We equip the automation labs of technical schools.
We need a bench-top pneumatic pick and place gantry that trainees can watch, wire and repair.

1. It takes a flat, airtight sheet from a station on the machine to the school's own table, which we set level with that station. Sheets are 200 mm square, 1 to 6 mm thick, up to 0.5 kg.
2. The two stations lie at least 300 mm apart along the bench and at least 80 mm across it. The sheet rises at least 80 mm in between.
3. A round trip takes at most 15 s. Placing repeats within 3 mm.
4. The syllabus covers air cylinders, vacuum handling and the reversing of a small DC motor. All three must be at work on the machine, with the axes in plain view.
5. The bench supplies filtered air at 4 bar through 6 mm tube. Power is a 12 V, 5 A desk supply with a 5.5 x 2.1 mm plug; running draw is at most 30 W.
6. A stop button halts every axis but does not drop the sheet. Nothing may move when the button is released or when air is turned on.
7. No axis may push steadily with more than 150 N.
8. It bolts to a bench and stays within 1,050 mm length, 500 mm depth and 950 mm height, moving parts and hoses included.
9. Two people carry it: 20 kg at most.
10. It works a few hours a day in a dry classroom, without oiling. Teachers service it with hand tools.
11. We expect to buy about 10 a year. It is a middle-priced product: cost matters, but so does a long life in school.
12. The maker is a general machine shop with sheet metal work, machining, welding, printing and painting. Outside suppliers offer castings, mouldings, gears, heat treatment, electronics and standard components.

The designer's answer:

**The load that matters is a collision**

The sheet weighs only 0.5 x 9.81 = 4.9 N. The hard case is a lowered gripper that runs into a hand or a table edge while an axis keeps pushing. The brief caps that push at 150 N, so I size the drives below the cap and check the structure for a full push at the cups.

**Four posts, not an arm**

A single column with a cantilevered track would leave the bench more open. The moving parts come to about 8 kg, or 79 N. On two 12 mm rods held at one end, at 574 mm reach, they sag 79 x 574³ / (3 x 210,000 x 2 x 1,018) = 12 mm. The same rods held at both ends sag about 1.5 mm, even if those ends are free to tilt. So the carriage runs on top of an open frame, mostly of 30 x 30 x 2 angle, 780 x 280 x 660 mm. The base ties point outward and take the bench bolts.

The length adds up from 292 mm over the sliders, 408 mm of travel, two 37 mm rubber buffers and two 3 mm end walls.

**The motor takes the long axis**

The syllabus wants a motor and cylinders. The two short moves suit stock cylinders of 100 mm stroke. A motor on the lift would need a brake, because a screw fast enough for the cycle runs back under load. So the motor drives the traverse.

At 300 rpm a 12 mm screw of 3 mm lead gives 15 mm/s. The 368 mm of travel between the limit switches would take 25 s one way, which misses the cycle. A six-start screw of 18 mm lead gives 90 mm/s and 4.1 s. Its force at 66 % efficiency is 2π x 0.66 x 0.2 / 0.018 = 46 N rated, and 115 N stalled at 0.5 N m. Friction asks about 0.15 x 79 = 12 N, and reaching speed in 0.1 s another 7 N.

Two flanged 8 x 16 x 5 bearings in one block take the thrust. An ordinary 22 mm bearing doesn't fit, since the screw's axis is only 10 mm above the bracket. The far bearing floats with its flange 0.5 mm clear, so a welded frame can't squeeze the screw. An Oldham coupling takes up the offset of the welded motor mount.

**Rods in a welded frame**

Welded gaps vary, so each traverse rod is 2 mm short and a shim pack fills the rest. With free ends the rods sag 1.5 mm in the middle, with rigid ends 0.3 mm. The bolted ends lie in between; I expect about 0.6 mm, still to be measured. The two stations lie equally far from the frame's ends, so the sag is nearly the same at both, and the cups are levelled with it.

In the collision case 115 N acts 585 mm below the rods: 67 N m. The sliders stand 262 mm apart on two rods, so this adds 67,000 / 262 / 2 = 128 N to each. With its share of the weight that is about 0.5 MPa in a 12 x 25 bush. Bronze and PTFE bushes run dry, as does the PPS screw nut.

**A drawer for the cross move**

Four sliders are fixed under the carriage box, and a flat drawer carries the cross rods through them. The lift head's centre moves between y = -50 and +50 mm, while the sliders stand at -55 and +82. The head's weight therefore never hangs outside the bearings.

**Bore 16 for both cylinders**

At 0.4 MPa a 16 mm bore pushes 201 x 0.4 = 80 N and pulls 69 N. Lifting frame and sheet, about 1.16 kg, takes 11.4 N. A 25 mm bore would push 196 N and break the limit. Lowering adds the lift frame and sheet: 80.4 + 11.4 = 92 N.

Two 8 mm rods guide the lift. With 115 N sideways at the lowered cups, each lower bush takes 57.5 x 231 / 42 = 316 N, or 3.3 MPa on 8 x 12 mm. A fore-and-aft push of 80 N twists the beam that carries the head by 80 x 0.39 = 31 N m. That beam is a closed 20 x 20 x 1.5 tube; an open angle would twist about sixty times as far.

**Four cups on sloping arms**

One 20 mm cup at -50 kPa holds 12.7 N, but nothing stops the sheet from turning about it. Four cups on a square of about 151 mm hold 4 x 254 x 0.05 = 51 N, ten times the weight. Their outer edges span 171 mm, inside the sheet.

The arms are 5 x 11 mm and slope down 23 degrees. A flat fork would leave the eyelets 31 mm higher and need longer stems. If the lift presses one cup onto an obstacle with 87 N, the arm's root sees 87 x 74 / 45.8 = 141 MPa, against 235. Bevel washers let each M6 stem hang plumb.

**Valves ride, the controls stand still**

With valves on the frame, four cylinder hoses and a vacuum hose would have to follow the carriage. With them in the carriage box, two 6 mm hoses and one 12-core cable do. The box carries 450 g of valves for that. The free loop is 350 mm long, and the far stop needs 310. The picking platform is also the control box, which saves a separate enclosure.

The stop button cuts the motor and cylinder valves. Relays then short the motor as a brake, and the closed-centre valves trap the air. The vacuum valve's supply stays on. The controller reads the cut rail and waits for a new start.

The vacuum valve is a normally open one, and its coil shuts it to let go. A normally closed valve would drop the sheet in a power cut. The price is air, which the ejector uses whenever the power is off and the hand valve is open.

The carriage cable's plug is rated at 1.5 A, and the 5 A fuse wouldn't protect the cable's thin cores. So each of its two 12 V feeds has its own 1 A fuse on the control board. The busier feed carries two coils, 5 / 12 = 0.42 A.

**Made without tooling**

Ten a year pays for jigs but not for dies or moulds. The frame is sawn angle, TIG-welded and painted. Boxes and panels are laser-cut from 1 mm sheet, and the boxes are folded at a radius of one thickness. Sliders and bearing blocks are milled from aluminium, and rods are turned shafting. Motor, screw with nut, bearings, cylinders, valves, ejector, cups and fittings are bought.

**Assembly and service**

The frame is welded first and the control box screwed in. The carriage is wired and piped on the bench, then lifted to its sliders. The screw follows with its fixed bearings already locked. Then the cups are levelled on a 0.5 mm shim on the platform, and the board's panel closes the control box. A hatch opens the terminal strip. Four screws free the control board, which draws out on its panel with the leads still plugged in.

**Check against the brief**

Payload: met, 51 N of grip for 4.9 N. Sheet thickness: to be tested, since 1 to 6 mm presses the bellows in by 0.5 to 5.5 of their 6 mm, which leaves 0.5 mm for errors in level. At the pick a 200 mm sheet overhangs the platform's front by 13 mm. Stations: met, 368 mm along and 100 across. Lift: met, 100 mm.

Cycle: 2 x 4.1 + 4 x 1.0 = 12.2 s, which leaves 2.8 s for gripping and release; to be tested. Repeatability: to be tested, since the traverse has no encoder and coasts after its switch.

Syllabus and view: met, though the valves sit inside the box. Air: met, with a 6 mm push-in inlet and cylinders sized at 4 bar. Power: motor 12, two coils 5, vacuum valve 3 and controller 0.6 make about 21 W, which leaves 9 of the 30 W for the two relay coils; met, though start and stall peaks go higher.

Stop: the circuit is laid out for it; the restart lock, the cylinders' run-on against the trapped air and slow leakage are to be tested. Turning the air on moves nothing while the valves are centred. With a coil live it would move a cylinder, so the controller must drop the coils when a reed switch doesn't answer in time; that isn't shown yet. The grip in a power cut is to be tested too, by pulling the supply plug with a sheet in the air. Push: met, 115 N at worst, and the controller cuts the traverse at about 69 N.

Space: met at 932 mm long and 428 deep; the hose loop stays below 870 high. Mass: about 18.3 kg from the drawn sizes, 10.5 fixed and 7.8 moving, against 20; the first machine must be weighed before release. No oiling: met, since bushes and screw nut run dry and the shielded bearings are greased for life. Hand tools: met for all that is screwed; changing the pressed bushes is to be tried. Life is to be tested. Cost: not costed.

One weak spot stays open: a hand can push the stopped carriage back. You have yet to tell me whether that is allowed; if not, the screw needs a holding brake, which isn't in the model.

design.py (build123d, millimetres) builds the pieces and their assembly, and ends with product, the parts list, where each made piece names the folder of its shop programs. Its other words: bodies: what moves as one, the first standing still; joins: how the copies of a body hold; joints: a tree, each at 0 in the pose drawn; stops: copies that meet at the end of a range; couples: gears, screws, belts and cables; followers: pushed along until they touch; cables: drawn only; order: each copy with the way it comes from, and how far; show: about six seconds of the product at work; yearly: how many are made in a year; spec: the ratings, loads, sizes and flows of such a product; drives: what moves each axis; tools: tool points with their payload; unit: two parts of one bought reducer or screw. Part 1 of 3:

FILE: design.py
"""Pneumatic pick and place gantry: a screw-driven carriage, an air-driven cross drawer and an air lift with four cup arms."""
import math
from collections import namedtuple

from build123d import *


# ---- stock and standard holes
LEG, WALL = 30, 2                        # steel angle and flat of the frame
SMALL_ANGLE, HEAVY_ANGLE = (30, 20, 3), (30, 30, 3)
TUBE, TUBE_WALL, TUBE_CORNER = 20, 1.5, 2  # square tube
PLATE, STRIP, SHEET = 3, 2, 1            # sheet and strip are bent at a radius of one thickness
RELIEF = 1                               # how far a corner relief reaches past its bend
CLEAR = {3: 3.4, 4: 4.5, 5: 5.5, 6: 6.6}
CLINCH_HOLE = {4: 5.4, 5: 6.4}
GROMMET_HOLE = 16
WASHER, SHIM = 0.8, 1                    # ISO 7089 M4 and M5
LEAD_IN, CORNER = 0.5, 2                 # chamfers, and corners that a hand meets
EDGE_BREAK = 0.25                        # cut edges that a hand meets, on pieces too large for the tumbler

# ---- frame
LENGTH, WIDTH, HEIGHT = 780, 280, 660
PAD_D, PAD_HOLE, PAD_HEIGHT = 22, 7, 3    # rubber feet under the base ties; M6 bolts through them fix the frame to a bench
PAD_OUT, PAD_Y = 17, 127
POST_LENGTH, BASE_RAIL_LENGTH = HEIGHT - LEG - PAD_HEIGHT, LENGTH - 2 * LEG
RAIL_SCREW_Z, RAIL_SCREW_PITCH = 644, 335
RISER_CLIP_X = 48
TOP_CLIP_X, TOP_CLIP_IN = (160, 285), 9  # hose clips on the rear rail
TIE_Z = (129, 387, 556)
BUNDLE_DEPTH = 6.5                       # room for hoses and cables behind the post

# ---- traverse
AXIS_Z = 673
ROD_D, ROD_Y = 12, 90
END_WALL = HEAVY_ANGLE[2]
ROD_SHIM, ROD_SHIM_D = 2, 11             # each rod is short of its welded gap by a pack of shims, 0 to 4 thick
ROD_LENGTH = LENGTH - 2 * END_WALL - ROD_SHIM
GUSSET, GUSSET_LAND, GUSSET_Y = 25, 4, 23  # they carry a hand that leans on the motor
ROD_TAP, ROD_TAP_DEPTH, ROD_DRILL_DEPTH = 6, 16, 20
STUD_LENGTH, STUD_OUT = 40, 26
SCREW_HOLE = 16.5                        # passes the coupling
LEAD_HOLE, LEAD_HOLE_Y = 7, 38           # way for the motor lead
STANDOFF_LENGTH = 37
KEY_HOLE = 4                             # reaches the coupling's set screws
MOTOR_SQUARE, MOTOR_BOLT_SQUARE, MOTOR_PILOT, MOTOR_PILOT_HOLE = 36, 28, 16, 16.2
MOTOR_FACE_X = -STANDOFF_LENGTH - PLATE
GEARBOX_LENGTH, CAN_LENGTH, CAP_LENGTH = 26, 40, 6
CAN_STAKE, CAN_VENT = 10, 33             # behind the gearbox: the magnets' stakes and the brush vents
COUPLING_X, COUPLING_LENGTH, SET_SCREW_IN = -32, 22, 4  # an Oldham coupling takes up the welded standoff's offset
SET_SCREW_X = (COUPLING_X + SET_SCREW_IN, COUPLING_X + COUPLING_LENGTH - SET_SCREW_IN)
BLOCK_WIDTH, BLOCK_HEIGHT, BLOCK_LENGTH, BLOCK_BOLT_Y, BLOCK_CHAMFER = 42, 20, 14, 15, 0.3
BLOCK_X = LEG - BLOCK_LENGTH / 2
BLOCK_AXIS = AXIS_Z - HEIGHT - END_WALL
BEARING_BORE, BEARING_D, BEARING_WIDTH, BEARING_FLANGE = 8, 16, 5, 1.1  # F688ZZ, its flange after ISO 8443
END_FLOAT = 0.1                          # the spacer is so much longer than the outer rings' gap, so that the nuts don't load the balls
FAR_FLOAT = 0.5                          # the far bearing's flange stands off its block, so that it takes no thrust
SPACER_D, SPACER_BORE, SPACER_LENGTH = 10.5, 8.1, BLOCK_LENGTH - 2 * (BEARING_WIDTH - BEARING_FLANGE) + END_FLOAT
SCREW_D, SCREW_LEAD, NUT_PLAY = 12, 18, 0.15  # six starts of 3 mm pitch
SCREW_START, SCREW_END = -17, 755        # shorter than the gap between the end brackets: it is lowered in with its bearings locked
DRIVE_END_D, DRIVE_END_LENGTH, DRIVE_FLAT, DRIVE_FLAT_LENGTH = 6, 15, 2.5, 10
BEARING_SEAT, JOURNAL_D, FAR_JOURNAL_D = 16, 7.99, 8.005  # the outer rings slide in H7 seats; the clamped inner rings slide on, the far one is pressed on
LOCK_THREAD, LOCK_PITCH = 8, 1.25
LOCK_THREAD_END = LEG - BLOCK_LENGTH     # it runs out under the first bearing
SHOULDER_X = (LEG + BEARING_FLANGE, LENGTH - LEG - BEARING_FLANGE - 2)  # the far block is set to the screw in its wide holes
NUT_FLANGE_D, NUT_FLATS, NUT_FLANGE, NUT_BODY_D, NUT_LENGTH, NUT_BOLT_Y = 38, 22, 5, 18, 25, 14
BUFFER_BORE, BUFFER_D, BUFFER_LENGTH = 11.6, 18, 37  # stretched onto the rod
SWITCH_Y, SWITCH_HOLE_PITCH, SWITCH_THICK, SWITCH_BRACKET_LENGTH, SWITCH_BRACKET_TOP = -117.5, 9.5, 6.4, 30, 654.5
SWITCH_SET_HOLE, NUT_PLATE_SIZE = 4.5, (18, 9)  # each switch can be set 1.25 either way
CAM_WIDTH, CAM_FLAT, CAM_OUT, CAM_RAMP, CAM_ANGLE = 8, 28, 8, 15, 30  # they trip the switches 20 before the buffers
LEVER_PIVOT = (8, 8)

# ---- sliders, the same on the traverse and the cross rods
SLIDER_LENGTH, SLIDER_AXIS, SLIDER_BOSS, SLIDER_FOOT, SLIDER_TOE, SLIDER_FILLET = 30, 17, 9, 6, 26, 5.5
SLIDER_BOLT_OUT, SLIDER_BOLT_PITCH = 19, 12
BUSH_D, BUSH_LENGTH, BUSH_PLAY = 14, 25, 0.05

# ---- carriage; u is measured along x from its middle
CARRIAGE_X = 446
BOX_LENGTH, BOX_WIDTH, BOX_Z = 300, 204, 522
BOX_TOP = AXIS_Z - SLIDER_AXIS
SHELL_LENGTH, SHELL_HEIGHT = BOX_LENGTH - 2 * SHEET, BOX_TOP - SHEET - BOX_Z
RETURN_WIDTH, RETURN_FROM = 22, 2 * SHEET + RELIEF  # flanges that take the end panels
PANEL_SCREW_Y, PANEL_SCREW_Z, PANEL_FROM = 90, 19, 2
CROSSBAR_U, CROSSBAR_LENGTH = SHELL_LENGTH / 2 - SHEET, BOX_WIDTH - 4 * SHEET
SLIDER_U = 131
CARRIER_U, CARRIER_TOP, CARRIER_HALF, CARRIER_WING = -95, 690, 24, 108
CARRIER_FOOT, CARRIER_BOLT_Y, CARRIER_SCREW_HOLE, CARRIER_NOTCH = 48, 15, 13, 15
CARRIER_WING_FROM, CARRIER_BOLT_IN = 2 * PLATE + RELIEF, SLIDER_U + CARRIER_U + PLATE
PILLAR_LENGTH = 36
UNIONS_AT, UNION_THREAD = ((-68, 64), (-46, 64)), 14  # the two air hoses plug into the top
SOCKET_AT, SOCKET_THREAD, SOCKET_HEIGHT = (-52, 36), 16, 13  # IEC 61076-2-101 M12 socket for the carriage cable
HATCH_AT, HATCH_SIZE, HATCH_WINDOW, HATCH_SCREW_PITCH = (40, 49), (144, 66), (114, 54), 130  # over the terminal strip
HATCH_SCREWS = [(HATCH_AT[0] + s * HATCH_SCREW_PITCH / 2, HATCH_AT[1]) for s in (-1, 1)]
FLOOR_GROMMETS = ((-44, 34), (40, 44))
REAR_GROMMETS = ((33, 43), (-122, 98))   # u and height over the floor
VALVE_AT, VALVE_BOLTS, VALVE_THICK = ((-73, -20), (73, -20)), ((-22, 8), (22, 8)), 18  # one behind each end panel, screwed from below
VACUUM_AT, VACUUM_BOLTS, VACUUM_PORT_Z = (70, -75), ((-7.5, -9), (7.5, 9)), 11  # it lies along the box
VALVE_TAP_DEPTH = 11
FLOOR_CLIP, REAR_CLIP, RELIEF_CLIP, RELIEF_CLIP_REACH = (68, 89), (-138, 14), 8, 10  # strain relief for the leads that leave the box
STRIP_AT, STRIP_BOLT_PITCH = (40, 66), 64  # terminal strip

# ---- cross drawer
CROSS_Z = BOX_Z - WALL - SLIDER_AXIS
CROSS_ROD_U = 110
CROSS_SLIDER_Y = (-55, 82)
MEMBER_Y = (-107, 184)
MEMBER_BOLT = (136, -92)                 # ties each member to the floor beside the front wall
KEEPER_Y, KEEPER_WIDTH, KEEPER_OPENING, KEEPER_LEGS = 129, 10, 14, (15, 11)
DRAWER_WIDTH, DRAWER_FRONT, DRAWER_Z, DRAWER_HEIGHT = 292, -147, 490, 22
DRAWER_DEPTH = 316
DRAWER_INSIDE = DRAWER_DEPTH - 2 * PLATE
CROSS_ROD_LENGTH = DRAWER_INSIDE - ROD_SHIM
DRAWER_TAB_WIDTH, DRAWER_TAB_HEIGHT = 30, 6
SIDE_HOLE, SIDE_HOLE_IN = 6, 25
FOOT_LENGTH, FOOT_BOLT_U, FOOT_BOLT_OUT, FOOT_HOLE = 46, 16, 18, 16.2

# ---- round cylinder 16 x 100 after ISO 6432, M16 x 1.5 ends, M6 rod, M5 ports
STROKE, BARREL_LENGTH, BARREL_D, CAP_D, NOSE_LENGTH = 100, 156, 17.3, 20, 17
ROD_OUT, PORT_IN, EYE_IN, EYE_WIDTH, EYE_FLAT, PIN_D = 38, 6, 4, 12, 9, 6
REED_IN = 30
CROSS_OUT = 70                           # how far the cross cylinder stands extended
CROSS_TIP_Y = DRAWER_FRONT - 8
CROSS_NOSE_Y = CROSS_TIP_Y + CROSS_OUT + ROD_OUT
FOOT_Y = (CROSS_NOSE_Y, CROSS_NOSE_Y + BARREL_LENGTH + WALL)
FOOT_BOLT_Y = [y - FOOT_BOLT_OUT for y in FOOT_Y]

# ---- bracket and lift frame
HEAD_Y, BEAM_Y = -20, -7
BRACKET_WIDTH, BRACKET_BOTTOM, HEAD_PLATE_Z = 94, 258, 481
HEAD_PLATE_WIDTH, UPRIGHT_LENGTH = BRACKET_WIDTH - 2 * PLATE, DRAWER_Z - BRACKET_BOTTOM
BRACKET_GAP, UPRIGHT_CLIP_IN = BRACKET_WIDTH - 2 * SMALL_ANGLE[1], (10, 50)  # the uprights' back legs
LIFT_WIDTH, LIFT_FRONT, LIFT_BOTTOM, LIFT_TOP, STILE_WIDTH = 82, -34, 252, 427, 20
STILE_LENGTH, TOP_BRIDGE_LENGTH = LIFT_TOP - LIFT_BOTTOM - SMALL_ANGLE[1], LIFT_WIDTH - 2 * STILE_WIDTH
LIFT_NOSE_Z = LIFT_BOTTOM - 6 + ROD_OUT
PIN_Z = LIFT_NOSE_Z + BARREL_LENGTH + EYE_IN
CLEVIS_GAP, CLEVIS_DEPTH, CLEVIS_TOE, CLEVIS_BOLT_PITCH, CLEVIS_HOLE = 12.6, 25, 7, 12, 6.2
CLEVIS_DROP = HEAD_PLATE_Z - PIN_Z
LIFT_ROD_D, LIFT_ROD_U, SPIGOT_D, SPIGOT_LENGTH = 8, 30, 5, 10
ROD_FLATS, ROD_FLAT_LENGTH = 6, 6        # each rod is screwed home by two flats above the head plate
GUIDE_HOLE, GUIDE_SLOT = 8.2, (10.3, 8.3)  # one rod leads in a hole; the other stands in a slot, and follows the pitch of the bushes
BUSH_TUBE_D, BUSH_TUBE_LENGTH, LIFT_BUSH_D, LIFT_BUSH_LENGTH = 14, 56, 10, 12
LIFT_ROD_Y = LIFT_FRONT + PLATE + BUSH_TUBE_D / 2
ROD_FOOT_Z, ROD_FOOT_SIZE, ROD_FOOT_FRONT = 263, (22, 18), -30
ROD_NUT_SIZE, ROD_NUT_THICK, ROD_NUT_HOLE = (20, 18), 5, (13, 5)  # it floats 0.8 each way under the foot; the upright keeps it from turning
LIFT_ROD_Z = ROD_FOOT_Z + PLATE + SHIM   # the shoulder stands on a washer
LIFT_ROD_LENGTH = HEAD_PLATE_Z + PLATE + 2 + ROD_FLAT_LENGTH - LIFT_ROD_Z  # clamped to its foot, free to slide in the head plate
SHOULDER_CHAMFER, CLIP_THICK = 0.3, 0.7
MANIFOLD_Y, MANIFOLD_BOLT_U, MANIFOLD_HEIGHT, MANIFOLD_PORTS, MANIFOLD_INLET = -7.5, 19, 13, (-13.5, -4.5, 4.5, 13.5), (9, 3)
EYE_SQUARE, EYE_D, EYE_HOLE = 152, 19, 10
ARM_WIDTH, ARM_THICK, ARM_ROOT = 11, 5, (35, 14)
ARM_REACH = (EYE_SQUARE / 2 - ARM_ROOT[0], EYE_SQUARE / 2 - ARM_ROOT[1])
ARM_DROOP, ARM_SPLAY = 23, math.degrees(math.atan2(ARM_REACH[1], ARM_REACH[0]))
ARM_TAB = ARM_ROOT[1] / math.sin(math.radians(ARM_SPLAY))  # from the fork to each bend
ARM_FORK_U = ARM_ROOT[0] - ARM_TAB * math.cos(math.radians(ARM_SPLAY))
ARM_LENGTH = round(math.hypot(*ARM_REACH) / math.cos(math.radians(ARM_DROOP)))
EYE_OUT = ARM_TAB + ARM_LENGTH * math.cos(math.radians(ARM_DROOP)) - ARM_THICK / 2 * math.sin(math.radians(ARM_DROOP))  # from the fork to each eyelet's middle
EYE_Z = LIFT_BOTTOM - ARM_LENGTH * math.sin(math.radians(ARM_DROOP)) - ARM_THICK / 2 * math.cos(math.radians(ARM_DROOP))

# ---- platform, which is the control box; x is measured from its left wall
PLATFORM_LENGTH, PLATFORM_WIDTH, PLATFORM_TOP, PLATFORM_LIFT, PLATFORM_SEAM = 305, WIDTH - 2 * (WALL + SHIM), 88, PAD_HEIGHT + 1, 0.5
PLATFORM_X = WALL + SHIM                 # clear of the welded frame; shims fill the gap at its screws
PLATFORM_SHORT_WALL = PLATFORM_WIDTH - 2 * (SHEET + PLATFORM_SEAM)
PLATFORM_SCREW_X, PLATFORM_SCREW_Z = (58, 284), PAD_HEIGHT + LEG / 2
CONTROL_Z, STOP_X, START_X, ROCKER_X = 57, 240, 175, 130  # the stop button lies toward the middle of the frame
STOP_HOLE, START_HOLE, ROCKER_HOLE = 22.3, 16.2, (19.2, 12.9)  # IEC 60947 22 mm and 16 mm buttons, KCD1 rocker
JACK_Y, JACK_HOLE = 40, 8.2
PLATFORM_GROMMET = (50, 72)
AIR_Z = 47
SPLITTER_AT, AIR_VALVE_AT, AIR_VALVE_BOLT_PITCH = (62, AIR_Z), (114, AIR_Z), 18
BOARD_SIZE, BOARD_Z, BOARD_THICK, BOARD_HOLE, BOARD_HOLE_IN, BOARD_STAND = (164, 70), 8, 1.6, 3.2, 4, 8
DOOR_WIDTH, DOOR_TOP, DOORWAY_WIDTH, DOORWAY_TOP = 210, 85, 172, 80  # the board comes out on a panel in the inner wall
DOOR_SCREWS = [(s * 96, z) for s in (-1, 1) for z in (18, 72)]
BOARD_HOLES = [(x, y) for x in (BOARD_HOLE_IN, BOARD_SIZE[0] / 2, BOARD_SIZE[0] - BOARD_HOLE_IN) for y in (BOARD_HOLE_IN, BOARD_SIZE[1] - BOARD_HOLE_IN)]
SOCKET_ROW, SOCKET_PITCH = 63, {"VH": 3.96, "XH": 2.5}  # JST VH for power, JST XH for signals and coils
# First pin, series and ways. No two plugs are alike, and a pair of leads takes the outer ways, so that a plug on the wrong header closes no circuit.
SOCKETS = {"supply": (12, "VH", 2), "stop": (22, "VH", 3), "motor": (36, "VH", 4), "left limit": (55, "XH", 2), "right limit": (65, "XH", 3),
           "carriage": (96, "XH", 12), "start": (143, "XH", 4)}
# The carriage cable's cores, in the order of the board's plug, of the M12 pins and of the terminal strip's ways from the motor's end.
CARRIAGE_NETS = ("+12V_DRIVE", "PUSH_COIL", "PULL_COIL", "LOWER_COIL", "RAISE_COIL", "+12V", "VACUUM_COIL",
                 "GND", "CROSS_FRONT_IN", "CROSS_BACK_IN", "LIFT_DOWN_IN", "LIFT_UP_IN")
STANDOFF_HOLE = 4.2
PIPE, PIPE_PITCH = 9.7, 0.907            # G1/8

# ---- suction cups: each hangs plumb in its sloping eyelet, on a hollow stem that two nuts set and clamp between two bevel washers
CUP_D, CUP_HEIGHT, CUP_NECK, CUP_NIPPLE = 20, 15, 4, 5  # the bellows give 6, for sheets of 1 to 6
CUP_GAP = 0.5                            # between lips and platform with the lift down
CUP_Z = PLATFORM_TOP + CUP_GAP + STROKE
STEM_D, STEM_LENGTH, STEM_BORE, STEM_FLATS, STEM_COLLAR = 6, 24, 2, 8, 3
STEM_PORT, STEM_PORT_DEPTH, STEM_TOP = 3, 4.5, CUP_HEIGHT + STEM_COLLAR + STEM_LENGTH  # M3 port
BARB_STUD, BARB_Z, BARB_FROM, BARB_TO, BARB_BORE = 3.6, 4, 2.5, 8.5, 1.5  # the elbow on each stem
BEVEL_D, BEVEL_THICK = 14, 4             # thickness on the axis
STEM_GRIP = ARM_THICK / math.cos(math.radians(ARM_DROOP)) + 2 * BEVEL_THICK

PX, NX, PY, NY, UP, DOWN = (1, 0, 0), (-1, 0, 0), (0, 1, 0), (0, -1, 0), (0, 0, 1), (0, 0, -1)
ON_BASE = (Align.CENTER, Align.CENTER, Align.MIN)
Bore = namedtuple("Bore", "at along d depth tapped", defaults=(False,))

# ---- holes that are drilled in jigs, in each piece's own coordinates
RAIL_WEB_Z = HEIGHT - RAIL_SCREW_Z
FRONT_RAIL_HOLES = [Bore((k * RAIL_SCREW_PITCH, 0, RAIL_WEB_Z), PY, CLEAR[5], WALL) for k in (-1, 0, 1)]
REAR_RAIL_HOLES = [Bore((RISER_CLIP_X - LENGTH / 2, 0, RAIL_WEB_Z), PY, CLEAR[5], WALL),
                   *(Bore((x - LENGTH / 2, TOP_CLIP_IN, 0), UP, CLEAR[5], WALL) for x in TOP_CLIP_X)]
END_RAIL_HOLES = [Bore((s * BLOCK_BOLT_Y, BLOCK_X, 0), UP, CLEAR[5], WALL) for s in (-1, 1)]
END_BRACKET_HOLES = [*(hole._replace(depth=END_WALL) for hole in END_RAIL_HOLES),
                     *(Bore((x, 0, AXIS_Z - HEIGHT), PY, d, END_WALL) for x, d in
                       ((-ROD_Y, CLEAR[6]), (-LEAD_HOLE_Y, LEAD_HOLE), (0, SCREW_HOLE), (ROD_Y, CLEAR[6])))]
BASE_RAIL_HOLES = [Bore((PLATFORM_X + x - LEG, 0, PLATFORM_SCREW_Z - PAD_HEIGHT), PY, CLEAR[5], WALL) for x in PLATFORM_SCREW_X]
BASE_TIE_HOLES = [Bore((s * PAD_Y, PAD_OUT, 0), UP, CLEAR[6], WALL) for s in (-1, 1)]
STANDOFF_HOLES = [Bore((x + STANDOFF_LENGTH, 0, TUBE / 2), DOWN, KEY_HOLE, TUBE_WALL) for x in SET_SCREW_X]
MOTOR_BOLTS = [(a * MOTOR_BOLT_SQUARE / 2, b * MOTOR_BOLT_SQUARE / 2) for a in (-1, 1) for b in (-1, 1)]
MOTOR_PLATE_HOLES = [Bore((x, y, 0), UP, 3, PLATE, True) for x, y in MOTOR_BOLTS]
SWITCH_BRACKET_HOLES = [Bore((0, 0, SWITCH_BRACKET_TOP - RAIL_SCREW_Z), PY, CLEAR[5], PLATE),
                        *(Bore((s * SWITCH_HOLE_PITCH / 2, SWITCH_Y + WIDTH / 2 - WALL, 0), UP, SWITCH_SET_HOLE, PLATE) for s in (-1, 1))]
NUT_PLATE_HOLES = [Bore((s * SWITCH_HOLE_PITCH / 2, 0, 0), UP, 2, STRIP, True) for s in (-1, 1)]
BLOCK_HOLES = [Bore((s * BLOCK_BOLT_Y, -BLOCK_AXIS, BLOCK_LENGTH / 2), PY, CLEAR[4], BLOCK_HEIGHT) for s in (-1, 1)]
CARRIER_HOLES = [Bore((0, y, AXIS_Z - BOX_TOP), NX, d, PLATE)  # wide, so that the nut can find the screw
                 for y, d in ((-NUT_BOLT_Y, CLEAR[5]), (0, CARRIER_SCREW_HOLE), (NUT_BOLT_Y, CLEAR[5]))]
SLIDER_HOLES = [Bore((SLIDER_BOLT_OUT, -SLIDER_AXIS, (SLIDER_LENGTH + s * SLIDER_BOLT_PITCH) / 2), PY, CLEAR[4], SLIDER_FOOT) for s in (-1, 1)]
SLIDER_BOLTS = [(SLIDER_U + a * SLIDER_BOLT_PITCH / 2, b * (ROD_Y - SLIDER_BOLT_OUT)) for b in (-1, 1) for a in (-1, 1)]
CROSSBAR_BOLTS = [*SLIDER_BOLTS, *((SLIDER_U, s * CARRIER_BOLT_Y) for s in (-1, 1))]
CROSSBAR_HOLES = [Bore((y, CROSSBAR_U - u, 0), UP, CLINCH_HOLE[4], WALL) for u, y in CROSSBAR_BOLTS]
CROSS_BOLT_U = CROSS_ROD_U + SLIDER_BOLT_OUT
CROSS_BOLT_Y = [y + s * SLIDER_BOLT_PITCH / 2 for y in CROSS_SLIDER_Y for s in (-1, 1)]
MEMBER_BOLTS = [*((CROSS_BOLT_U, y) for y in CROSS_BOLT_Y), MEMBER_BOLT]
LEFT_MEMBER_HOLES, RIGHT_MEMBER_HOLES = ([Bore((s * y, BOX_LENGTH / 2 - u, 0), UP, CLEAR[4], WALL) for u, y in MEMBER_BOLTS] for s in (1, -1))
FOOT_HOLES = [Bore((0, 0, BOX_Z - CROSS_Z), PY, FOOT_HOLE, WALL), *(Bore((s * FOOT_BOLT_U, FOOT_BOLT_OUT, 0), UP, CLEAR[5], WALL) for s in (-1, 1))]
HEAD_PLATE_HOLES = [Bore((-LIFT_ROD_U, LIFT_ROD_Y - BEAM_Y, 0), UP, GUIDE_HOLE, PLATE),
                    *(Bore((0, HEAD_Y - BEAM_Y + s * CLEVIS_BOLT_PITCH / 2, 0), UP, 3, PLATE, True) for s in (-1, 1))]
ROD_FOOT_HOLES = [Bore((HEAD_PLATE_WIDTH / 2 - LIFT_ROD_U, LIFT_ROD_Y - ROD_FOOT_FRONT, 0), UP, CLEAR[6], PLATE)]  # wide, so that the rod can find its bushes
ROD_NUT_HOLES = [Bore((*ROD_NUT_HOLE, 0), UP, SPIGOT_D, ROD_NUT_THICK, True)]
UPRIGHT_HOLES = [Bore((s * (UPRIGHT_LENGTH / 2 - UPRIGHT_CLIP_IN[1]), 0, UPRIGHT_CLIP_IN[0]), PY, CLEAR[5], PLATE) for s in (-1, 1)]  # one piece for both sides
CLEVIS_HOLES = [Bore((-CLEVIS_GAP / 2 - STRIP, 0, CLEVIS_DROP), PX, CLEVIS_HOLE, CLEVIS_GAP + 2 * STRIP),
                *(Bore((0, s * CLEVIS_BOLT_PITCH / 2, 0), UP, CLEAR[3], STRIP) for s in (-1, 1))]
BOTTOM_BRIDGE_HOLES = [Bore((0, HEAD_Y - LIFT_FRONT, 0), UP, CLEAR[6], PLATE),
                       *(Bore((s * MANIFOLD_BOLT_U, MANIFOLD_Y - LIFT_FRONT, 0), UP, 3, PLATE, True) for s in (-1, 1))]
BEVEL_HOLES = [Bore((0, 0, 0), UP, CLEAR[STEM_D], 2 * BEVEL_THICK)]

# ---- holes that the laser cuts: two coordinates and the diameter
FLOOR_HOLES = [*((s * u, y, CLEAR[4]) for s in (-1, 1) for u, y in MEMBER_BOLTS), (*FLOOR_CLIP, CLEAR[5]),
               *((s * FOOT_BOLT_U, y, CLEAR[4]) for y in FOOT_BOLT_Y for s in (-1, 1)),
               *((u + a, y + b, CLEAR[4]) for u, y in VALVE_AT for a, b in VALVE_BOLTS),
               *((VACUUM_AT[0] - b, VACUUM_AT[1] + a, CLEAR[4]) for a, b in VACUUM_BOLTS),
               *((STRIP_AT[0] + s * STRIP_BOLT_PITCH / 2, STRIP_AT[1], CLEAR[3]) for s in (-1, 1)),
               *((u, y, GROMMET_HOLE) for u, y in FLOOR_GROMMETS)]
BOX_TOP_HOLES = [*((s * u, y, CLEAR[5]) for s in (-1, 1) for u, y in CROSSBAR_BOLTS), *((u, y, CLINCH_HOLE[4]) for u, y in HATCH_SCREWS),
                 *((u, y, UNION_THREAD + 0.2) for u, y in UNIONS_AT), (*SOCKET_AT, SOCKET_THREAD + 0.2)]
BOX_REAR_HOLES = [*((u, z, GROMMET_HOLE) for u, z in REAR_GROMMETS), (*REAR_CLIP, CLEAR[5])]
SIDE_HOLES = [(s * (DRAWER_INSIDE / 2 - SIDE_HOLE_IN), CROSS_Z - DRAWER_Z) for s in (-1, 1)]
PANEL_SCREWS = [(s * PANEL_SCREW_Y, PANEL_SCREW_Z) for s in (-1, 1)]
PLATFORM_NUTS = [(x, PLATFORM_SCREW_Z, CLINCH_HOLE[5]) for x in PLATFORM_SCREW_X]
PLATFORM_FRONT_HOLES = [*PLATFORM_NUTS, (STOP_X, CONTROL_Z, STOP_HOLE), (START_X, CONTROL_Z, START_HOLE)]
AIR_BOLTS = [SPLITTER_AT, *((AIR_VALVE_AT[0] + s * AIR_VALVE_BOLT_PITCH / 2, AIR_VALVE_AT[1] - 8) for s in (-1, 1))]
PLATFORM_REAR_HOLES = [*PLATFORM_NUTS, (*PLATFORM_GROMMET, GROMMET_HOLE), *((x, z, CLEAR[3]) for x, z in AIR_BOLTS)]
DOOR_HOLES = [*((y, z, CLEAR[6]) for y, z in DOOR_SCREWS), *((x - BOARD_SIZE[0] / 2, BOARD_Z + y, STANDOFF_HOLE) for x, y in BOARD_HOLES)]


# ================================================================ features
def spot(origin, z=UP, x=None):
    """A place with its z axis, and its x axis where that matters."""
    return Plane(origin, x_dir=x or (PY if abs(z[0]) else PX), z_dir=z).location


def block(x, y, z, mode=Mode.ADD):
    """A box between two values on each axis."""
    with Locations((sum(x) / 2, sum(y) / 2, sum(z) / 2)):
        Box(abs(x[1] - x[0]), abs(y[1] - y[0]), abs(z[1] - z[0]), mode=mode)


def peg(origin, along, d, length, mode=Mode.ADD):
    with Locations(spot(origin, along)):
        Cylinder(d / 2, length, align=ON_BASE, mode=mode)


def drill(holes):
    for hole in holes:
        peg(hole.at, hole.along, hole.d, hole.depth, Mode.SUBTRACT)


def break_outline(*faces):
    chamfer([edge for face in faces for edge in face.outer_wire().edges()], EDGE_BREAK)


def hexagon(flats, z0, z1, mode=Mode.ADD):
    with BuildSketch(Plane.XY.offset(z0)) as sketch:
        RegularPolygon(flats / 2, 6, major_radius=False)
    extrude(sketch.sketch, amount=z1 - z0, mode=mode)


def turned(outline):
    """Revolves a list of (radius, z) about Z."""
    with BuildSketch(Plane.XZ) as sketch:
        Polygon(*outline, align=None)
    revolve(sketch.sketch, Axis.Z)


def angle_bar(start, end, size=(LEG, LEG, WALL)):
    """Angle along X, heel on the axis, legs toward +Y and +Z."""
    wide, high, wall = size
    with BuildSketch(Plane.YZ.offset(start)) as sketch:
        Polygon((0, 0), (wide, 0), (wide, wall), (wall, wall), (wall, high), (0, high), align=None)
    extrude(sketch.sketch, amount=end - start)


def folded_u(plane, width, height, thick, length):
    """A U of sheet, its back on the plane's x axis, drawn out both ways."""
    with BuildSketch(plane) as sketch:
        Rectangle(width, height, align=(Align.CENTER, Align.MIN))
        fillet(sketch.vertices().group_by(Axis.Y)[0], 2 * thick)
        with Locations((0, thick)):
            Rectangle(width - 2 * thick, height, align=(Align.CENTER, Align.MIN), mode=Mode.SUBTRACT)
        fillet(sketch.vertices().group_by(Axis.Y)[1], thick)
    extrude(sketch.sketch, amount=length / 2, both=True)


def folded_l(plane, first, second, thick, length):
    """An L of sheet with its outer corner at the plane's origin, legs along x and y."""
    with BuildSketch(plane) as sketch:
        Polygon((0, 0), (first, 0), (first, thick), (thick, thick), (thick, second), (0, second), align=None)
        fillet(sketch.vertices().sort_by_distance((0, 0, 0))[0], 2 * thick)
        fillet(sketch.vertices().sort_by_distance((thick, thick, 0))[0], thick)
    extrude(sketch.sketch, amount=length)


def set_down(flat, slope, angle, thick, width, plane=Plane.XZ):
    """A strip under the plane's x axis that is bent down by an angle at the origin."""
    turn = math.radians(angle)
    with BuildSketch(plane) as sketch:
        with BuildLine():
            FilletPolyline((-flat, 0), (0, 0), (slope * math.cos(turn), -slope * math.sin(turn)), radius=2 * thick)
            offset(amount=thick, side=Side.RIGHT, kind=Kind.INTERSECTION)
        make_face()
    extrude(sketch.sketch, amount=width / 2, both=True)


def mitred_rail(length, holes):
    with BuildPart() as rail:
        angle_bar(-length / 2, length / 2)
        with BuildSketch():
            Polygon((-length / 2, 0), (length / 2, 0), (length / 2 - LEG, LEG), (LEG - length / 2, LEG), align=None)
        extrude(amount=LEG, mode=Mode.INTERSECT)
        drill(holes)
    return rail.part


def drilled_angle(start, end, holes=(), size=(LEG, LEG, WALL)):
    with BuildPart() as bar:
        angle_bar(start, end, size)
        drill(holes)
    return bar.part


def flat_bar(length, thick, width, holes=()):
    with BuildPart() as bar:
        with BuildSketch(Plane.YZ):
            Rectangle(thick, width, align=Align.MIN)
        extrude(amount=length)
        drill(holes)
    return bar.part


def square_tube(start, end, holes=()):
    with BuildPart() as tube:
        with BuildSketch(Plane.YZ.offset(start)):
            RectangleRounded(TUBE, TUBE, TUBE_CORNER)
            RectangleRounded(TUBE - 2 * TUBE_WALL, TUBE - 2 * TUBE_WALL, TUBE_CORNER - TUBE_WALL, mode=Mode.SUBTRACT)
        extrude(amount=end - start)
        drill(holes)
    return tube.part


def broken_ends(sawn):
    with BuildPart() as bar:
        add(sawn)
        chamfer([edge for end in bar.faces().filter_by(Axis.X) for edge in end.edges()], EDGE_BREAK)
    return bar.part


def tapped_rod(length):
    with BuildPart() as rod:
        Cylinder(ROD_D / 2, length, align=ON_BASE)
        chamfer(rod.edges().filter_by(GeomType.CIRCLE), LEAD_IN)
        for z, way in ((0, UP), (length, DOWN)):
            peg((0, 0, z), way, ROD_TAP, ROD_TAP_DEPTH, Mode.SUBTRACT)
            peg((0, 0, z), way, ROD_TAP - 1, ROD_DRILL_DEPTH, Mode.SUBTRACT)
    return rod.part


# ================================================================ frame
def make_post():
    return drilled_angle(0, POST_LENGTH)


def make_front_rail():
    return mitred_rail(LENGTH, FRONT_RAIL_HOLES)


def make_rear_rail():
    return mitred_rail(LENGTH, REAR_RAIL_HOLES)


def make_end_rail():
    return mitred_rail(WIDTH, END_RAIL_HOLES)


def make_end_bracket():
    return drilled_angle(-WIDTH / 2, WIDTH / 2, END_BRACKET_HOLES, HEAVY_ANGLE)


def make_gusset():
    with BuildPart() as gusset:
        with BuildSketch():
            Polygon((GUSSET_LAND, 0), (GUSSET, 0), (GUSSET, GUSSET_LAND), (GUSSET_LAND, GUSSET), (0, GUSSET), (0, GUSSET_LAND), align=None)
        extrude(amount=PLATE)
    return gusset.part


def make_base_rail():
    return flat_bar(BASE_RAIL_LENGTH, WALL, LEG, BASE_RAIL_HOLES)


def make_base_tie():
    """Its flat leg points outward, and is the foot of the frame."""
    return drilled_angle(-WIDTH / 2, WIDTH / 2, BASE_TIE_HOLES)


def make_motor_standoff():
    return square_tube(0, STANDOFF_LENGTH, STANDOFF_HOLES)


def make_motor_plate():
    with BuildPart() as plate:
        with BuildSketch():
            RectangleRounded(MOTOR_SQUARE, MOTOR_SQUARE, CORNER)
            Circle(MOTOR_PILOT_HOLE / 2, mode=Mode.SUBTRACT)
        extrude(amount=PLATE)
        drill(MOTOR_PLATE_HOLES)
    return plate.part


def make_platform():
    depth, half, bend = PLATFORM_TOP - PLATFORM_LIFT, PLATFORM_WIDTH / 2, 2 * SHEET
    middle = (PLATFORM_LENGTH / 2, 0, PLATFORM_TOP)
    with BuildPart() as cover:
        folded_u(Plane(middle, x_dir=NY, z_dir=PX), PLATFORM_WIDTH, depth, SHEET, PLATFORM_LENGTH - 2 * bend)
        folded_u(Plane(middle, x_dir=PX, z_dir=PY), PLATFORM_LENGTH, depth, SHEET, PLATFORM_WIDTH - 2 * bend)
        walls = (PLATFORM_LIFT, PLATFORM_TOP - bend - RELIEF)
        for s in (-1, 1):                # the long walls lap the short ones
            block((0, PLATFORM_LENGTH), (s * half, s * (half - SHEET)), walls)
        for x in (0, PLATFORM_LENGTH - SHEET):
            block((x, x + SHEET), (-PLATFORM_SHORT_WALL / 2, PLATFORM_SHORT_WALL / 2), walls)
        for x, z, d in PLATFORM_FRONT_HOLES:
            peg((x, -half, z), PY, d, SHEET, Mode.SUBTRACT)
        for x, z, d in PLATFORM_REAR_HOLES:
            peg((x, half, z), NY, d, SHEET, Mode.SUBTRACT)
        with Locations((ROCKER_X, -half, CONTROL_Z)):
            Box(ROCKER_HOLE[0], 4 * SHEET, ROCKER_HOLE[1], mode=Mode.SUBTRACT)
        peg((0, JACK_Y, CONTROL_Z), PX, JACK_HOLE, SHEET, Mode.SUBTRACT)
        with BuildSketch(Plane.YZ.offset(PLATFORM_LENGTH)):
            RectangleRounded(DOORWAY_WIDTH, 2 * DOORWAY_TOP, CORNER)
            with Locations(*DOOR_SCREWS):
                Circle(CLINCH_HOLE[5] / 2)
        extrude(amount=-SHEET, mode=Mode.SUBTRACT)
        rim = cover.edges().filter_by(lambda edge: edge.length > 2 * SHEET and edge.bounding_box().min.Z < PLATFORM_LIFT + SHEET)
        chamfer(rim, EDGE_BREAK)         # the rim, the corner laps and the doorway
    return cover.part


def make_board_panel():
    with BuildPart() as panel:
        with BuildSketch():
            with Locations((0, PLATFORM_LIFT)):
                RectangleRounded(DOOR_WIDTH, DOOR_TOP - PLATFORM_LIFT, CORNER, align=(Align.CENTER, Align.MIN))
            for y, z, d in DOOR_HOLES:
                with Locations((y, z)):
                    Circle(d / 2, mode=Mode.SUBTRACT)
        extrude(amount=SHEET)
        break_outline(panel.faces().sort_by(Axis.Z)[-1])
    return panel.part


def make_control_board():
    with BuildPart() as board:
        with BuildSketch():
            Rectangle(*BOARD_SIZE, align=Align.MIN)
            with Locations(*BOARD_HOLES):
                Circle(BOARD_HOLE / 2, mode=Mode.SUBTRACT)
        extrude(amount=BOARD_THICK)
    return board.part


# ================================================================ traverse
def make_traverse_rod():
    return tapped_rod(ROD_LENGTH)


def make_bearing_block():
    with BuildPart() as housing:
        with BuildSketch() as outline:
            with Locations((0, -BLOCK_AXIS)):
                Rectangle(BLOCK_WIDTH, BLOCK_HEIGHT, align=(Align.CENTER, Align.MIN))
            fillet(outline.vertices().group_by(Axis.Y)[-1], CORNER)
            Circle(BEARING_SEAT / 2, mode=Mode.SUBTRACT)
        extrude(amount=BLOCK_LENGTH)
        chamfer([e for e in housing.edges().filter_by(GeomType.CIRCLE) if e.is_closed], BLOCK_CHAMFER)
        drill(BLOCK_HOLES)
    return housing.part


def make_bearing_spacer():
    with BuildPart() as spacer:
        with BuildSketch():
            Circle(SPACER_D / 2)
            Circle(SPACER_BORE / 2, mode=Mode.SUBTRACT)
        extrude(amount=SPACER_LENGTH)
    return spacer.part


def make_nut_carrier():
    """The origin lies under the screw, on the face that takes the nut."""
    top, axis = CARRIER_TOP - BOX_TOP, AXIS_Z - BOX_TOP
    with BuildPart() as carrier:
        folded_l(Plane((0, -CARRIER_HALF, 0), x_dir=NX, z_dir=PY), CARRIER_FOOT, top, PLATE, 2 * CARRIER_HALF)
        block((-PLATE, 0), (-CARRIER_WING, 0), (CARRIER_WING_FROM, top))
        peg((0, -ROD_Y, axis), NX, CARRIER_NOTCH, PLATE, Mode.SUBTRACT)
        block((-PLATE, 0), (-ROD_Y - CARRIER_NOTCH / 2, -ROD_Y + CARRIER_NOTCH / 2), (0, axis), Mode.SUBTRACT)
        drill(CARRIER_HOLES)
        for s in (-1, 1):
            peg((-CARRIER_BOLT_IN, s * CARRIER_BOLT_Y, 0), UP, CLEAR[5], PLATE, Mode.SUBTRACT)
    return carrier.part


def make_slider():
    """Along Z on the rod's axis; the foot lies at -Y and points to +X."""
    with BuildPart() as slider:
        with BuildSketch() as outline:
            Polygon((-SLIDER_BOSS, 0), (-SLIDER_BOSS, -SLIDER_AXIS), (SLIDER_TOE, -SLIDER_AXIS), (SLIDER_TOE, SLIDER_FOOT - SLIDER_AXIS),
                    (SLIDER_BOSS, SLIDER_FOOT - SLIDER_AXIS), (SLIDER_BOSS, 0), align=None)
            fillet(outline.vertices().sort_by_distance((SLIDER_BOSS, SLIDER_FOOT - SLIDER_AXIS, 0))[0], SLIDER_FILLET)
            Circle(SLIDER_BOSS)
            Circle(BUSH_D / 2, mode=Mode.SUBTRACT)
        extrude(amount=SLIDER_LENGTH)
        chamfer([e for e in slider.edges().filter_by(GeomType.CIRCLE) if e.is_closed], LEAD_IN)
        drill(SLIDER_HOLES)
    return slider.part


def make_switch_bracket():
    return drilled_angle(-SWITCH_BRACKET_LENGTH / 2, SWITCH_BRACKET_LENGTH / 2, SWITCH_BRACKET_HOLES, SMALL_ANGLE)


def make_switch_nut_plate():
    with BuildPart() as plate:
        with BuildSketch():
            RectangleRounded(*NUT_PLATE_SIZE, CORNER)
        extrude(amount=STRIP)
        drill(NUT_PLATE_HOLES)
    return plate.part


# ================================================================ carriage
def make_switch_cam():
    """The running face is z = 0; the ramp falls from the origin toward +X."""
    with BuildPart() as cam:
        set_down(CAM_FLAT, CAM_RAMP, CAM_ANGLE, STRIP, CAM_WIDTH)
    return cam.part


def make_box_shell():
    end, side, bend = SHELL_LENGTH / 2, BOX_WIDTH / 2, 2 * SHEET
    with BuildPart() as shell:
        folded_u(Plane.YZ, BOX_WIDTH, SHELL_HEIGHT, SHEET, SHELL_LENGTH - 2 * bend)
        for s in (-1, 1):                # each wall returns at both ends
            folded_u(Plane((0, s * side, (SHELL_HEIGHT + RETURN_FROM) / 2), x_dir=(-s, 0, 0), z_dir=UP),
                     SHELL_LENGTH, RETURN_WIDTH, SHEET, SHELL_HEIGHT - RETURN_FROM)
        for s in (-1, 1):
            for y, z in PANEL_SCREWS:
                peg((s * end, y, z), (-s, 0, 0), CLINCH_HOLE[5], SHEET, Mode.SUBTRACT)
        for u, y, d in FLOOR_HOLES:
            peg((u, y, 0), UP, d, SHEET, Mode.SUBTRACT)
        for u, z, d in BOX_REAR_HOLES:
            peg((u, side, z), NY, d, SHEET, Mode.SUBTRACT)
    return shell.part


def make_end_panel():
    with BuildPart() as panel:
        with BuildSketch():
            with Locations((0, PANEL_FROM)):
                RectangleRounded(BOX_WIDTH, SHELL_HEIGHT - PANEL_FROM, CORNER, align=(Align.CENTER, Align.MIN))
            with Locations(*PANEL_SCREWS):
                Circle(CLEAR[6] / 2, mode=Mode.SUBTRACT)
        extrude(amount=SHEET)
        break_outline(*panel.faces().filter_by(Axis.Z))
    return panel.part


def make_box_top():
    with BuildPart() as top:
        with BuildSketch():
            RectangleRounded(SHELL_LENGTH, BOX_WIDTH, CORNER)
            for u, y, d in BOX_TOP_HOLES:
                with Locations((u, y)):
                    Circle(d / 2, mode=Mode.SUBTRACT)
            with Locations(HATCH_AT):
                RectangleRounded(*HATCH_WINDOW, 2 * CORNER, mode=Mode.SUBTRACT)
        extrude(amount=SHEET)
        break_outline(top.faces().sort_by(Axis.Z)[-1])
    return top.part


def make_box_hatch():
    with BuildPart() as hatch:
        with BuildSketch():
            RectangleRounded(*HATCH_SIZE, CORNER)
            with GridLocations(HATCH_SCREW_PITCH, 0, 2, 1):
                Circle(CLEAR[4] / 2, mode=Mode.SUBTRACT)
        extrude(amount=SHEET)
    return hatch.part


def make_crossbar():
    return drilled_angle(-CROSSBAR_LENGTH / 2, CROSSBAR_LENGTH / 2, CROSSBAR_HOLES)


def make_left_cross_member():
    return broken_ends(drilled_angle(*MEMBER_Y, LEFT_MEMBER_HOLES))


def make_right_cross_member():
    return broken_ends(drilled_angle(-MEMBER_Y[1], -MEMBER_Y[0], RIGHT_MEMBER_HOLES))


def make_drawer_keeper():
    width = KEEPER_OPENING + 2 * STRIP
    with BuildPart() as keeper:
        folded_u(Plane.XZ, width, KEEPER_LEGS[0], STRIP, KEEPER_WIDTH)
        block((0, width), (-KEEPER_WIDTH, KEEPER_WIDTH), (KEEPER_LEGS[1], KEEPER_LEGS[0]), Mode.SUBTRACT)
    return keeper.part


def make_cylinder_foot():
    return drilled_angle(-FOOT_LENGTH / 2, FOOT_LENGTH / 2, FOOT_HOLES)


# ================================================================ drawer and bracket
def make_drawer_end_bar():
    with BuildPart() as bar:
        with BuildSketch():
            Rectangle(DRAWER_WIDTH, DRAWER_HEIGHT, align=(Align.CENTER, Align.MIN))
            with GridLocations(2 * CROSS_ROD_U, 0, 2, 1):
                RectangleRounded(DRAWER_TAB_WIDTH, DRAWER_HEIGHT + DRAWER_TAB_HEIGHT, CORNER, align=(Align.CENTER, Align.MIN))
            with Locations(*((k * CROSS_ROD_U, CROSS_Z - DRAWER_Z) for k in (-1, 0, 1))):
                Circle(CLEAR[6] / 2, mode=Mode.SUBTRACT)
        extrude(amount=PLATE)
    return bar.part


def make_drawer_side_bar():
    with BuildPart() as bar:
        with BuildSketch():
            Rectangle(DRAWER_INSIDE, DRAWER_HEIGHT, align=(Align.CENTER, Align.MIN))
            with Locations(*SIDE_HOLES):
                Circle(SIDE_HOLE / 2, mode=Mode.SUBTRACT)
        extrude(amount=PLATE)
        break_outline(*bar.faces().filter_by(Axis.Z))
    return bar.part


def make_cross_rod():
    return tapped_rod(CROSS_ROD_LENGTH)

def make_head_beam():                    # closed, since the bracket twists it; both ends run out to the side bars
    return broken_ends(square_tube(-DRAWER_WIDTH / 2, DRAWER_WIDTH / 2))


def make_upright():
    return drilled_angle(-UPRIGHT_LENGTH / 2, UPRIGHT_LENGTH / 2, UPRIGHT_HOLES, SMALL_ANGLE)


def make_head_plate():
    with BuildPart() as plate:
        with BuildSketch():
            Rectangle(BRACKET_GAP - 1, LEG, align=(Align.CENTER, Align.MAX))
            with Locations((0, -PLATE)):
                Rectangle(HEAD_PLATE_WIDTH, LEG - PLATE, align=(Align.CENTER, Align.MAX))
            with Locations((LIFT_ROD_U, LIFT_ROD_Y - BEAM_Y)):
                SlotOverall(*GUIDE_SLOT, mode=Mode.SUBTRACT)
        extrude(amount=PLATE)
        drill(HEAD_PLATE_HOLES)
    return plate.part


def make_rod_foot():
    with BuildPart() as foot:
        with BuildSketch() as outline:
            Rectangle(*ROD_FOOT_SIZE, align=Align.MIN)
            fillet(outline.vertices().group_by(Axis.X)[-1], CORNER)
        extrude(amount=PLATE)
        drill(ROD_FOOT_HOLES)
    return foot.part


def make_rod_nut_plate():
    with BuildPart() as plate:
        with BuildSketch() as outline:
            Rectangle(*ROD_NUT_SIZE, align=Align.MIN)
            fillet(outline.vertices().group_by(Axis.X)[-1], CORNER)
        extrude(amount=ROD_NUT_THICK)
        drill(ROD_NUT_HOLES)
    return plate.part


def make_clevis():
    with BuildPart() as clevis:
        folded_u(Plane.XZ, CLEVIS_GAP + 2 * STRIP, CLEVIS_DROP + CLEVIS_TOE, STRIP, CLEVIS_DEPTH)
        drill(CLEVIS_HOLES)
    return clevis.part


def make_lift_rod():
    full, spigot, c = LIFT_ROD_D / 2, SPIGOT_D / 2, LEAD_IN
    with BuildPart() as rod:
        turned([(0, -SPIGOT_LENGTH), (spigot - c, -SPIGOT_LENGTH), (spigot, c - SPIGOT_LENGTH), (spigot, 0), (full - SHOULDER_CHAMFER, 0),
                (full, SHOULDER_CHAMFER), (full, LIFT_ROD_LENGTH - c), (full - c, LIFT_ROD_LENGTH), (0, LIFT_ROD_LENGTH)])
        for s in (-1, 1):
            block((s * ROD_FLATS / 2, s * full), (-full, full), (LIFT_ROD_LENGTH - ROD_FLAT_LENGTH, LIFT_ROD_LENGTH), Mode.SUBTRACT)
    return rod.part


# ================================================================ lift frame
def make_stile():
    return flat_bar(STILE_LENGTH, PLATE, STILE_WIDTH)


def make_top_bridge():
    return flat_bar(TOP_BRIDGE_LENGTH, PLATE, STILE_WIDTH)


def make_bottom_bridge():
    return drilled_angle(-LIFT_WIDTH / 2, LIFT_WIDTH / 2, BOTTOM_BRIDGE_HOLES, SMALL_ANGLE)


def make_bush_tube():
    with BuildPart() as tube:
        with BuildSketch():
            Circle(BUSH_TUBE_D / 2)
            Circle(LIFT_BUSH_D / 2, mode=Mode.SUBTRACT)
        extrude(amount=BUSH_TUBE_LENGTH)
        chamfer(tube.edges().filter_by(GeomType.CIRCLE), LEAD_IN)
    return tube.part


def make_cup_arms():
    """Two arms in one piece. Their fork lies under the origin; they splay about +X, and droop."""
    splay, droop = math.radians(ARM_SPLAY), math.radians(ARM_DROOP)
    with BuildPart() as arms:
        peg((0, 0, 0), DOWN, ARM_WIDTH, ARM_THICK)
        for s in (-1, 1):
            way = Vector(math.cos(splay), s * math.sin(splay))
            side, slope = way.cross(Vector(UP)), way * math.cos(droop) + Vector(DOWN) * math.sin(droop)
            set_down(ARM_TAB, ARM_LENGTH, ARM_DROOP, ARM_THICK, ARM_WIDTH, Plane(way * ARM_TAB, x_dir=way, z_dir=side))
            eye, under = way * ARM_TAB + slope * ARM_LENGTH, slope.cross(side)
            with Locations(Plane(eye, x_dir=slope, z_dir=under)):
                Cylinder(EYE_D / 2, ARM_THICK, align=ON_BASE)
                Cylinder(EYE_HOLE / 2, ARM_THICK, align=ON_BASE, mode=Mode.SUBTRACT)
    return arms.part


def make_bevel_washer():
    """The nut bears on z = 0; the other face falls toward +X as the arm does."""
    with BuildPart() as washer:
        with BuildSketch():
            Circle(BEVEL_D / 2)
        extrude(amount=2 * BEVEL_THICK)
        split(bisect_by=Plane(Location((0, 0, BEVEL_THICK), (0, ARM_DROOP, 0))), keep=Keep.BOTTOM)
        drill(BEVEL_HOLES)
    return washer.part


# ================================================================ bought parts
HEX_FLATS = {3: 5.5, 4: 7, 5: 8, 6: 10, 8: 13}


def shank(d, length):
    tip = 0.12 * d
    turned([(0, -length), (d / 2 - tip, -length), (d / 2, tip - length), (d / 2, 0), (0, 0)])


def make_cap_screw(d, length):           # ISO 4762
    with BuildPart() as screw:
        Cylinder({2: 3.8, 3: 5.5, 4: 7}[d] / 2, d, align=ON_BASE)
        chamfer(screw.edges().sort_by(Axis.Z)[-1], d / 10)
        hexagon({2: 1.5, 3: 2.5, 4: 3}[d], 0.45 * d, d, Mode.SUBTRACT)
        shank(d, length)
    return screw.part


def make_pan_screw(d, length):           # ISO 7045
    across, high = {4: (8, 3.1), 5: (9.5, 3.7)}[d]
    with BuildPart() as screw:
        Cylinder(across / 2, high, align=ON_BASE)
        fillet(screw.edges().sort_by(Axis.Z)[-1], 0.55 * high)
        with Locations((0, 0, high)):
            for turn in (0, 90):
                Box(0.9 * d, 0.2 * d, high, rotation=(0, 0, turn), mode=Mode.SUBTRACT)
        shank(d, length)
    return screw.part


def nut_body(flats, high):
    edge, corner = 0.06 * flats, 0.58 * flats
    turned([(0, 0), (flats / 2, 0), (corner, edge), (corner, high - edge), (flats / 2, high), (0, high)])
    hexagon(flats, 0, high, Mode.INTERSECT)


def make_hex_bolt(d, length):            # ISO 4017
    with BuildPart() as bolt:
        nut_body(HEX_FLATS[d], 4)
        shank(d, length)
    return bolt.part


def make_nut(d, high, flats=None):       # ISO 4032, ISO 4035 and panel nuts
    with BuildPart() as nut:
        nut_body(flats or HEX_FLATS[d], high)
        peg((0, 0, 0), UP, d, high, Mode.SUBTRACT)
    return nut.part


def make_lock_nut(d):                    # ISO 10511
    metal, high = {3: (2.4, 4), 4: (3.2, 5), 5: (4.7, 6.2)}[d]
    with BuildPart() as nut:
        nut_body(HEX_FLATS[d], metal)
        with Locations((0, 0, metal)):
            Cone(0.47 * HEX_FLATS[d], 0.4 * HEX_FLATS[d], high - metal, align=ON_BASE)
        peg((0, 0, 0), UP, d, high, Mode.SUBTRACT)
    return nut.part


def make_ring(bore, outside, length):    # washers, bushes, buffers, standoffs
    with BuildPart() as ring:
        with BuildSketch():
            Circle(outside / 2)
            Circle(bore / 2, mode=Mode.SUBTRACT)
        extrude(amount=length)
    return ring.part


def make_clinch_nut(d):
    body = {4: 7.9, 5: 8.7}[d]
    with BuildPart() as nut:
        turned([(d / 2, -0.9), (CLINCH_HOLE[d] / 2, -0.9), (CLINCH_HOLE[d] / 2, 0), (body / 2, 0), (body / 2, 2), (d / 2, 2)])
    return nut.part


def make_stud(d, length, socket=0):      # threaded rod, and ISO 4026 with its socket
    with BuildPart() as stud:
        shank(d, length)
        if socket:
            hexagon(socket, -2, 0, Mode.SUBTRACT)
    return stud.part


def make_e_clip(groove, outside):        # DIN 6799
    with BuildPart() as clip:
        with BuildSketch():
            Circle(outside / 2)
            Circle(groove / 2, mode=Mode.SUBTRACT)
            Rectangle(outside, 0.85 * groove, align=(Align.MIN, Align.CENTER), mode=Mode.SUBTRACT)
        extrude(amount=CLIP_THICK)
    return clip.part


def make_bearing_outer():
    with BuildPart() as ring:
        turned([(6.8, -BEARING_FLANGE), (9, -BEARING_FLANGE), (9, 0), (BEARING_D / 2, 0), (BEARING_D / 2, BEARING_WIDTH - BEARING_FLANGE),
                (6.8, BEARING_WIDTH - BEARING_FLANGE), (6.8, 3.5), (5.35, 3.5), (5.35, -0.7), (6.8, -0.7)])
    return ring.part


def make_gearbox():
    """The flange's face is z = 0; the shaft points to +Z."""
    with BuildPart() as box:
        with BuildSketch():
            RectangleRounded(MOTOR_SQUARE, MOTOR_SQUARE, 3)
            with Locations(*MOTOR_BOLTS):
                Circle(CLEAR[3] / 2, mode=Mode.SUBTRACT)
        extrude(amount=-PLATE)
        turned([(0, -GEARBOX_LENGTH), (16.5, -GEARBOX_LENGTH), (17, -25.5), (17, -23), (16, -22.6), (16.5, -22), (16.5, -PLATE),
                (MOTOR_PILOT / 2, -PLATE), (MOTOR_PILOT / 2, 2), (0, 2)])
        peg((0, 0, 2), DOWN, DRIVE_END_D + 0.05, 12, Mode.SUBTRACT)
        peg((0, 0, -10), DOWN, 24, 4.1, Mode.SUBTRACT)
    return box.part


def make_motor_can():
    with BuildPart() as can:
        turned([(0, 0), (15.8, 0), (15.8, -28), (15, -29), (15, -CAN_LENGTH), (0, -CAN_LENGTH)])
        for s in (-1, 1):
            peg((s * 15, 0, -CAN_STAKE), (s, 0, 0), 2.5, 1, Mode.SUBTRACT)
            with Locations(Rotation(0, 0, 55)):
                with Locations((s * 15, 0, -CAN_VENT)):
                    Box(4, 4, 7, mode=Mode.SUBTRACT)
    return can.part


def make_motor_cap():
    with BuildPart() as cap:
        turned([(0, 0), (15.2, 0), (15.2, 1 - CAP_LENGTH), (14.2, -CAP_LENGTH), (5, -CAP_LENGTH), (4.5, -CAP_LENGTH - 2), (0, -CAP_LENGTH - 2)])
        for s in (-1, 1):                # solder tags
            block((-1.5, 1.5), (s * 10.6, s * 11.4), (-CAP_LENGTH, -CAP_LENGTH - 4))
    return cap.part


def make_motor_shaft():
    with BuildPart() as shaft:
        peg((0, 0, -10.05), UP, DRIVE_END_D, 26.05)
        peg((0, 0, -10.05), DOWN, 23, 4)  # planet carrier
        block((-3, 3), (DRIVE_FLAT, 3), (4, 16), Mode.SUBTRACT)
    return shaft.part


def make_coupling():                     # two hubs and their sliding disc as one piece
    with BuildPart() as coupling:
        turned([(3, 0), (7.5, 0), (7.5, 8), (7.3, 8), (7.3, 14), (7.5, 14), (7.5, COUPLING_LENGTH), (3, COUPLING_LENGTH)])
        for z in (SET_SCREW_IN, COUPLING_LENGTH - SET_SCREW_IN):
            peg((0, 0, z), PY, 3, 8, Mode.SUBTRACT)
    return coupling.part


def make_lead_screw():
    """Along Z, with z equal to the frame's x. It is sold with its nut, cut to length and with its ends machined."""
    step, c = SCREW_START + DRIVE_END_LENGTH, LEAD_IN
    end, journal, full, far = (d / 2 for d in (DRIVE_END_D, JOURNAL_D, SCREW_D, FAR_JOURNAL_D))
    with BuildPart() as screw:
        turned([(0, SCREW_START), (end - c, SCREW_START), (end, SCREW_START + c), (end, step), (journal, step + journal - end),
                (journal, SHOULDER_X[0]), (full - c, SHOULDER_X[0]), (full, SHOULDER_X[0] + c),
                (full, SHOULDER_X[1] - c), (full - c, SHOULDER_X[1]), (far, SHOULDER_X[1]),
                (far, SCREW_END - c), (far - c, SCREW_END), (0, SCREW_END)])
        block((-end, end), (DRIVE_FLAT, end), (SCREW_START, SCREW_START + DRIVE_FLAT_LENGTH), Mode.SUBTRACT)
    return screw.part


def make_drive_nut():
    bore, body, rim, c = (SCREW_D + NUT_PLAY) / 2, NUT_BODY_D / 2, NUT_FLANGE_D / 2, LEAD_IN
    with BuildPart() as nut:
        turned([(bore, 0), (rim, 0), (rim, NUT_FLANGE), (body, NUT_FLANGE), (body, NUT_LENGTH - c), (body - c, NUT_LENGTH), (bore, NUT_LENGTH)])
        for s in (-1, 1):
            block((-rim, rim), (s * NUT_FLATS / 2, s * rim), (0, NUT_FLANGE), Mode.SUBTRACT)
            peg((s * NUT_BOLT_Y, 0, 0), UP, CLEAR[4], NUT_FLANGE, Mode.SUBTRACT)
    return nut.part


def make_cylinder_barrel():
    """The nose's shoulder is z = 0, the rod leaves toward +Z, the ports face +X."""
    back, cap, tube = -BARREL_LENGTH, CAP_D / 2, BARREL_D / 2
    with BuildPart() as barrel:
        turned([(0, back - NOSE_LENGTH), (7, back - NOSE_LENGTH), (8, back - NOSE_LENGTH + 1), (8, back), (cap, back), (cap, back + 16), (tube, back + 18),
                (tube, -18), (cap, -16), (cap, 0), (8, 0), (8, NOSE_LENGTH - 1), (7, NOSE_LENGTH), (0, NOSE_LENGTH)])
        peg((0, 0, -17), DOWN, 16, STROKE + 22, Mode.SUBTRACT)
        peg((0, 0, -17), UP, 6.04, 17 + NOSE_LENGTH, Mode.SUBTRACT)
        for s in (-1, 1):
            block((-cap, cap), (s * EYE_WIDTH / 2, s * cap), (back - EYE_IN + EYE_FLAT, back - NOSE_LENGTH), Mode.SUBTRACT)
        peg((0, -9, back - EYE_IN), PY, PIN_D + 0.04, 18, Mode.SUBTRACT)
        for z, way in ((-PORT_IN, DOWN), (back + PORT_IN, UP)):
            peg((cap, 0, z), NX, 5, 5.5, Mode.SUBTRACT)
            peg((5.4, 0, z), way, 1.6, 12, Mode.SUBTRACT)
    return barrel.part


def make_piston_rod():
    """The tip is z = 0."""
    face = -ROD_OUT - 17 - STROKE
    with BuildPart() as rod:
        turned([(0, 0), (2.5, 0), (3, -0.5), (3, face), (7.97, face), (7.97, face - 6), (7, face - 6), (7, face - 16), (7.97, face - 16),
                (7.97, face - 22), (0, face - 22)])
    return rod.part
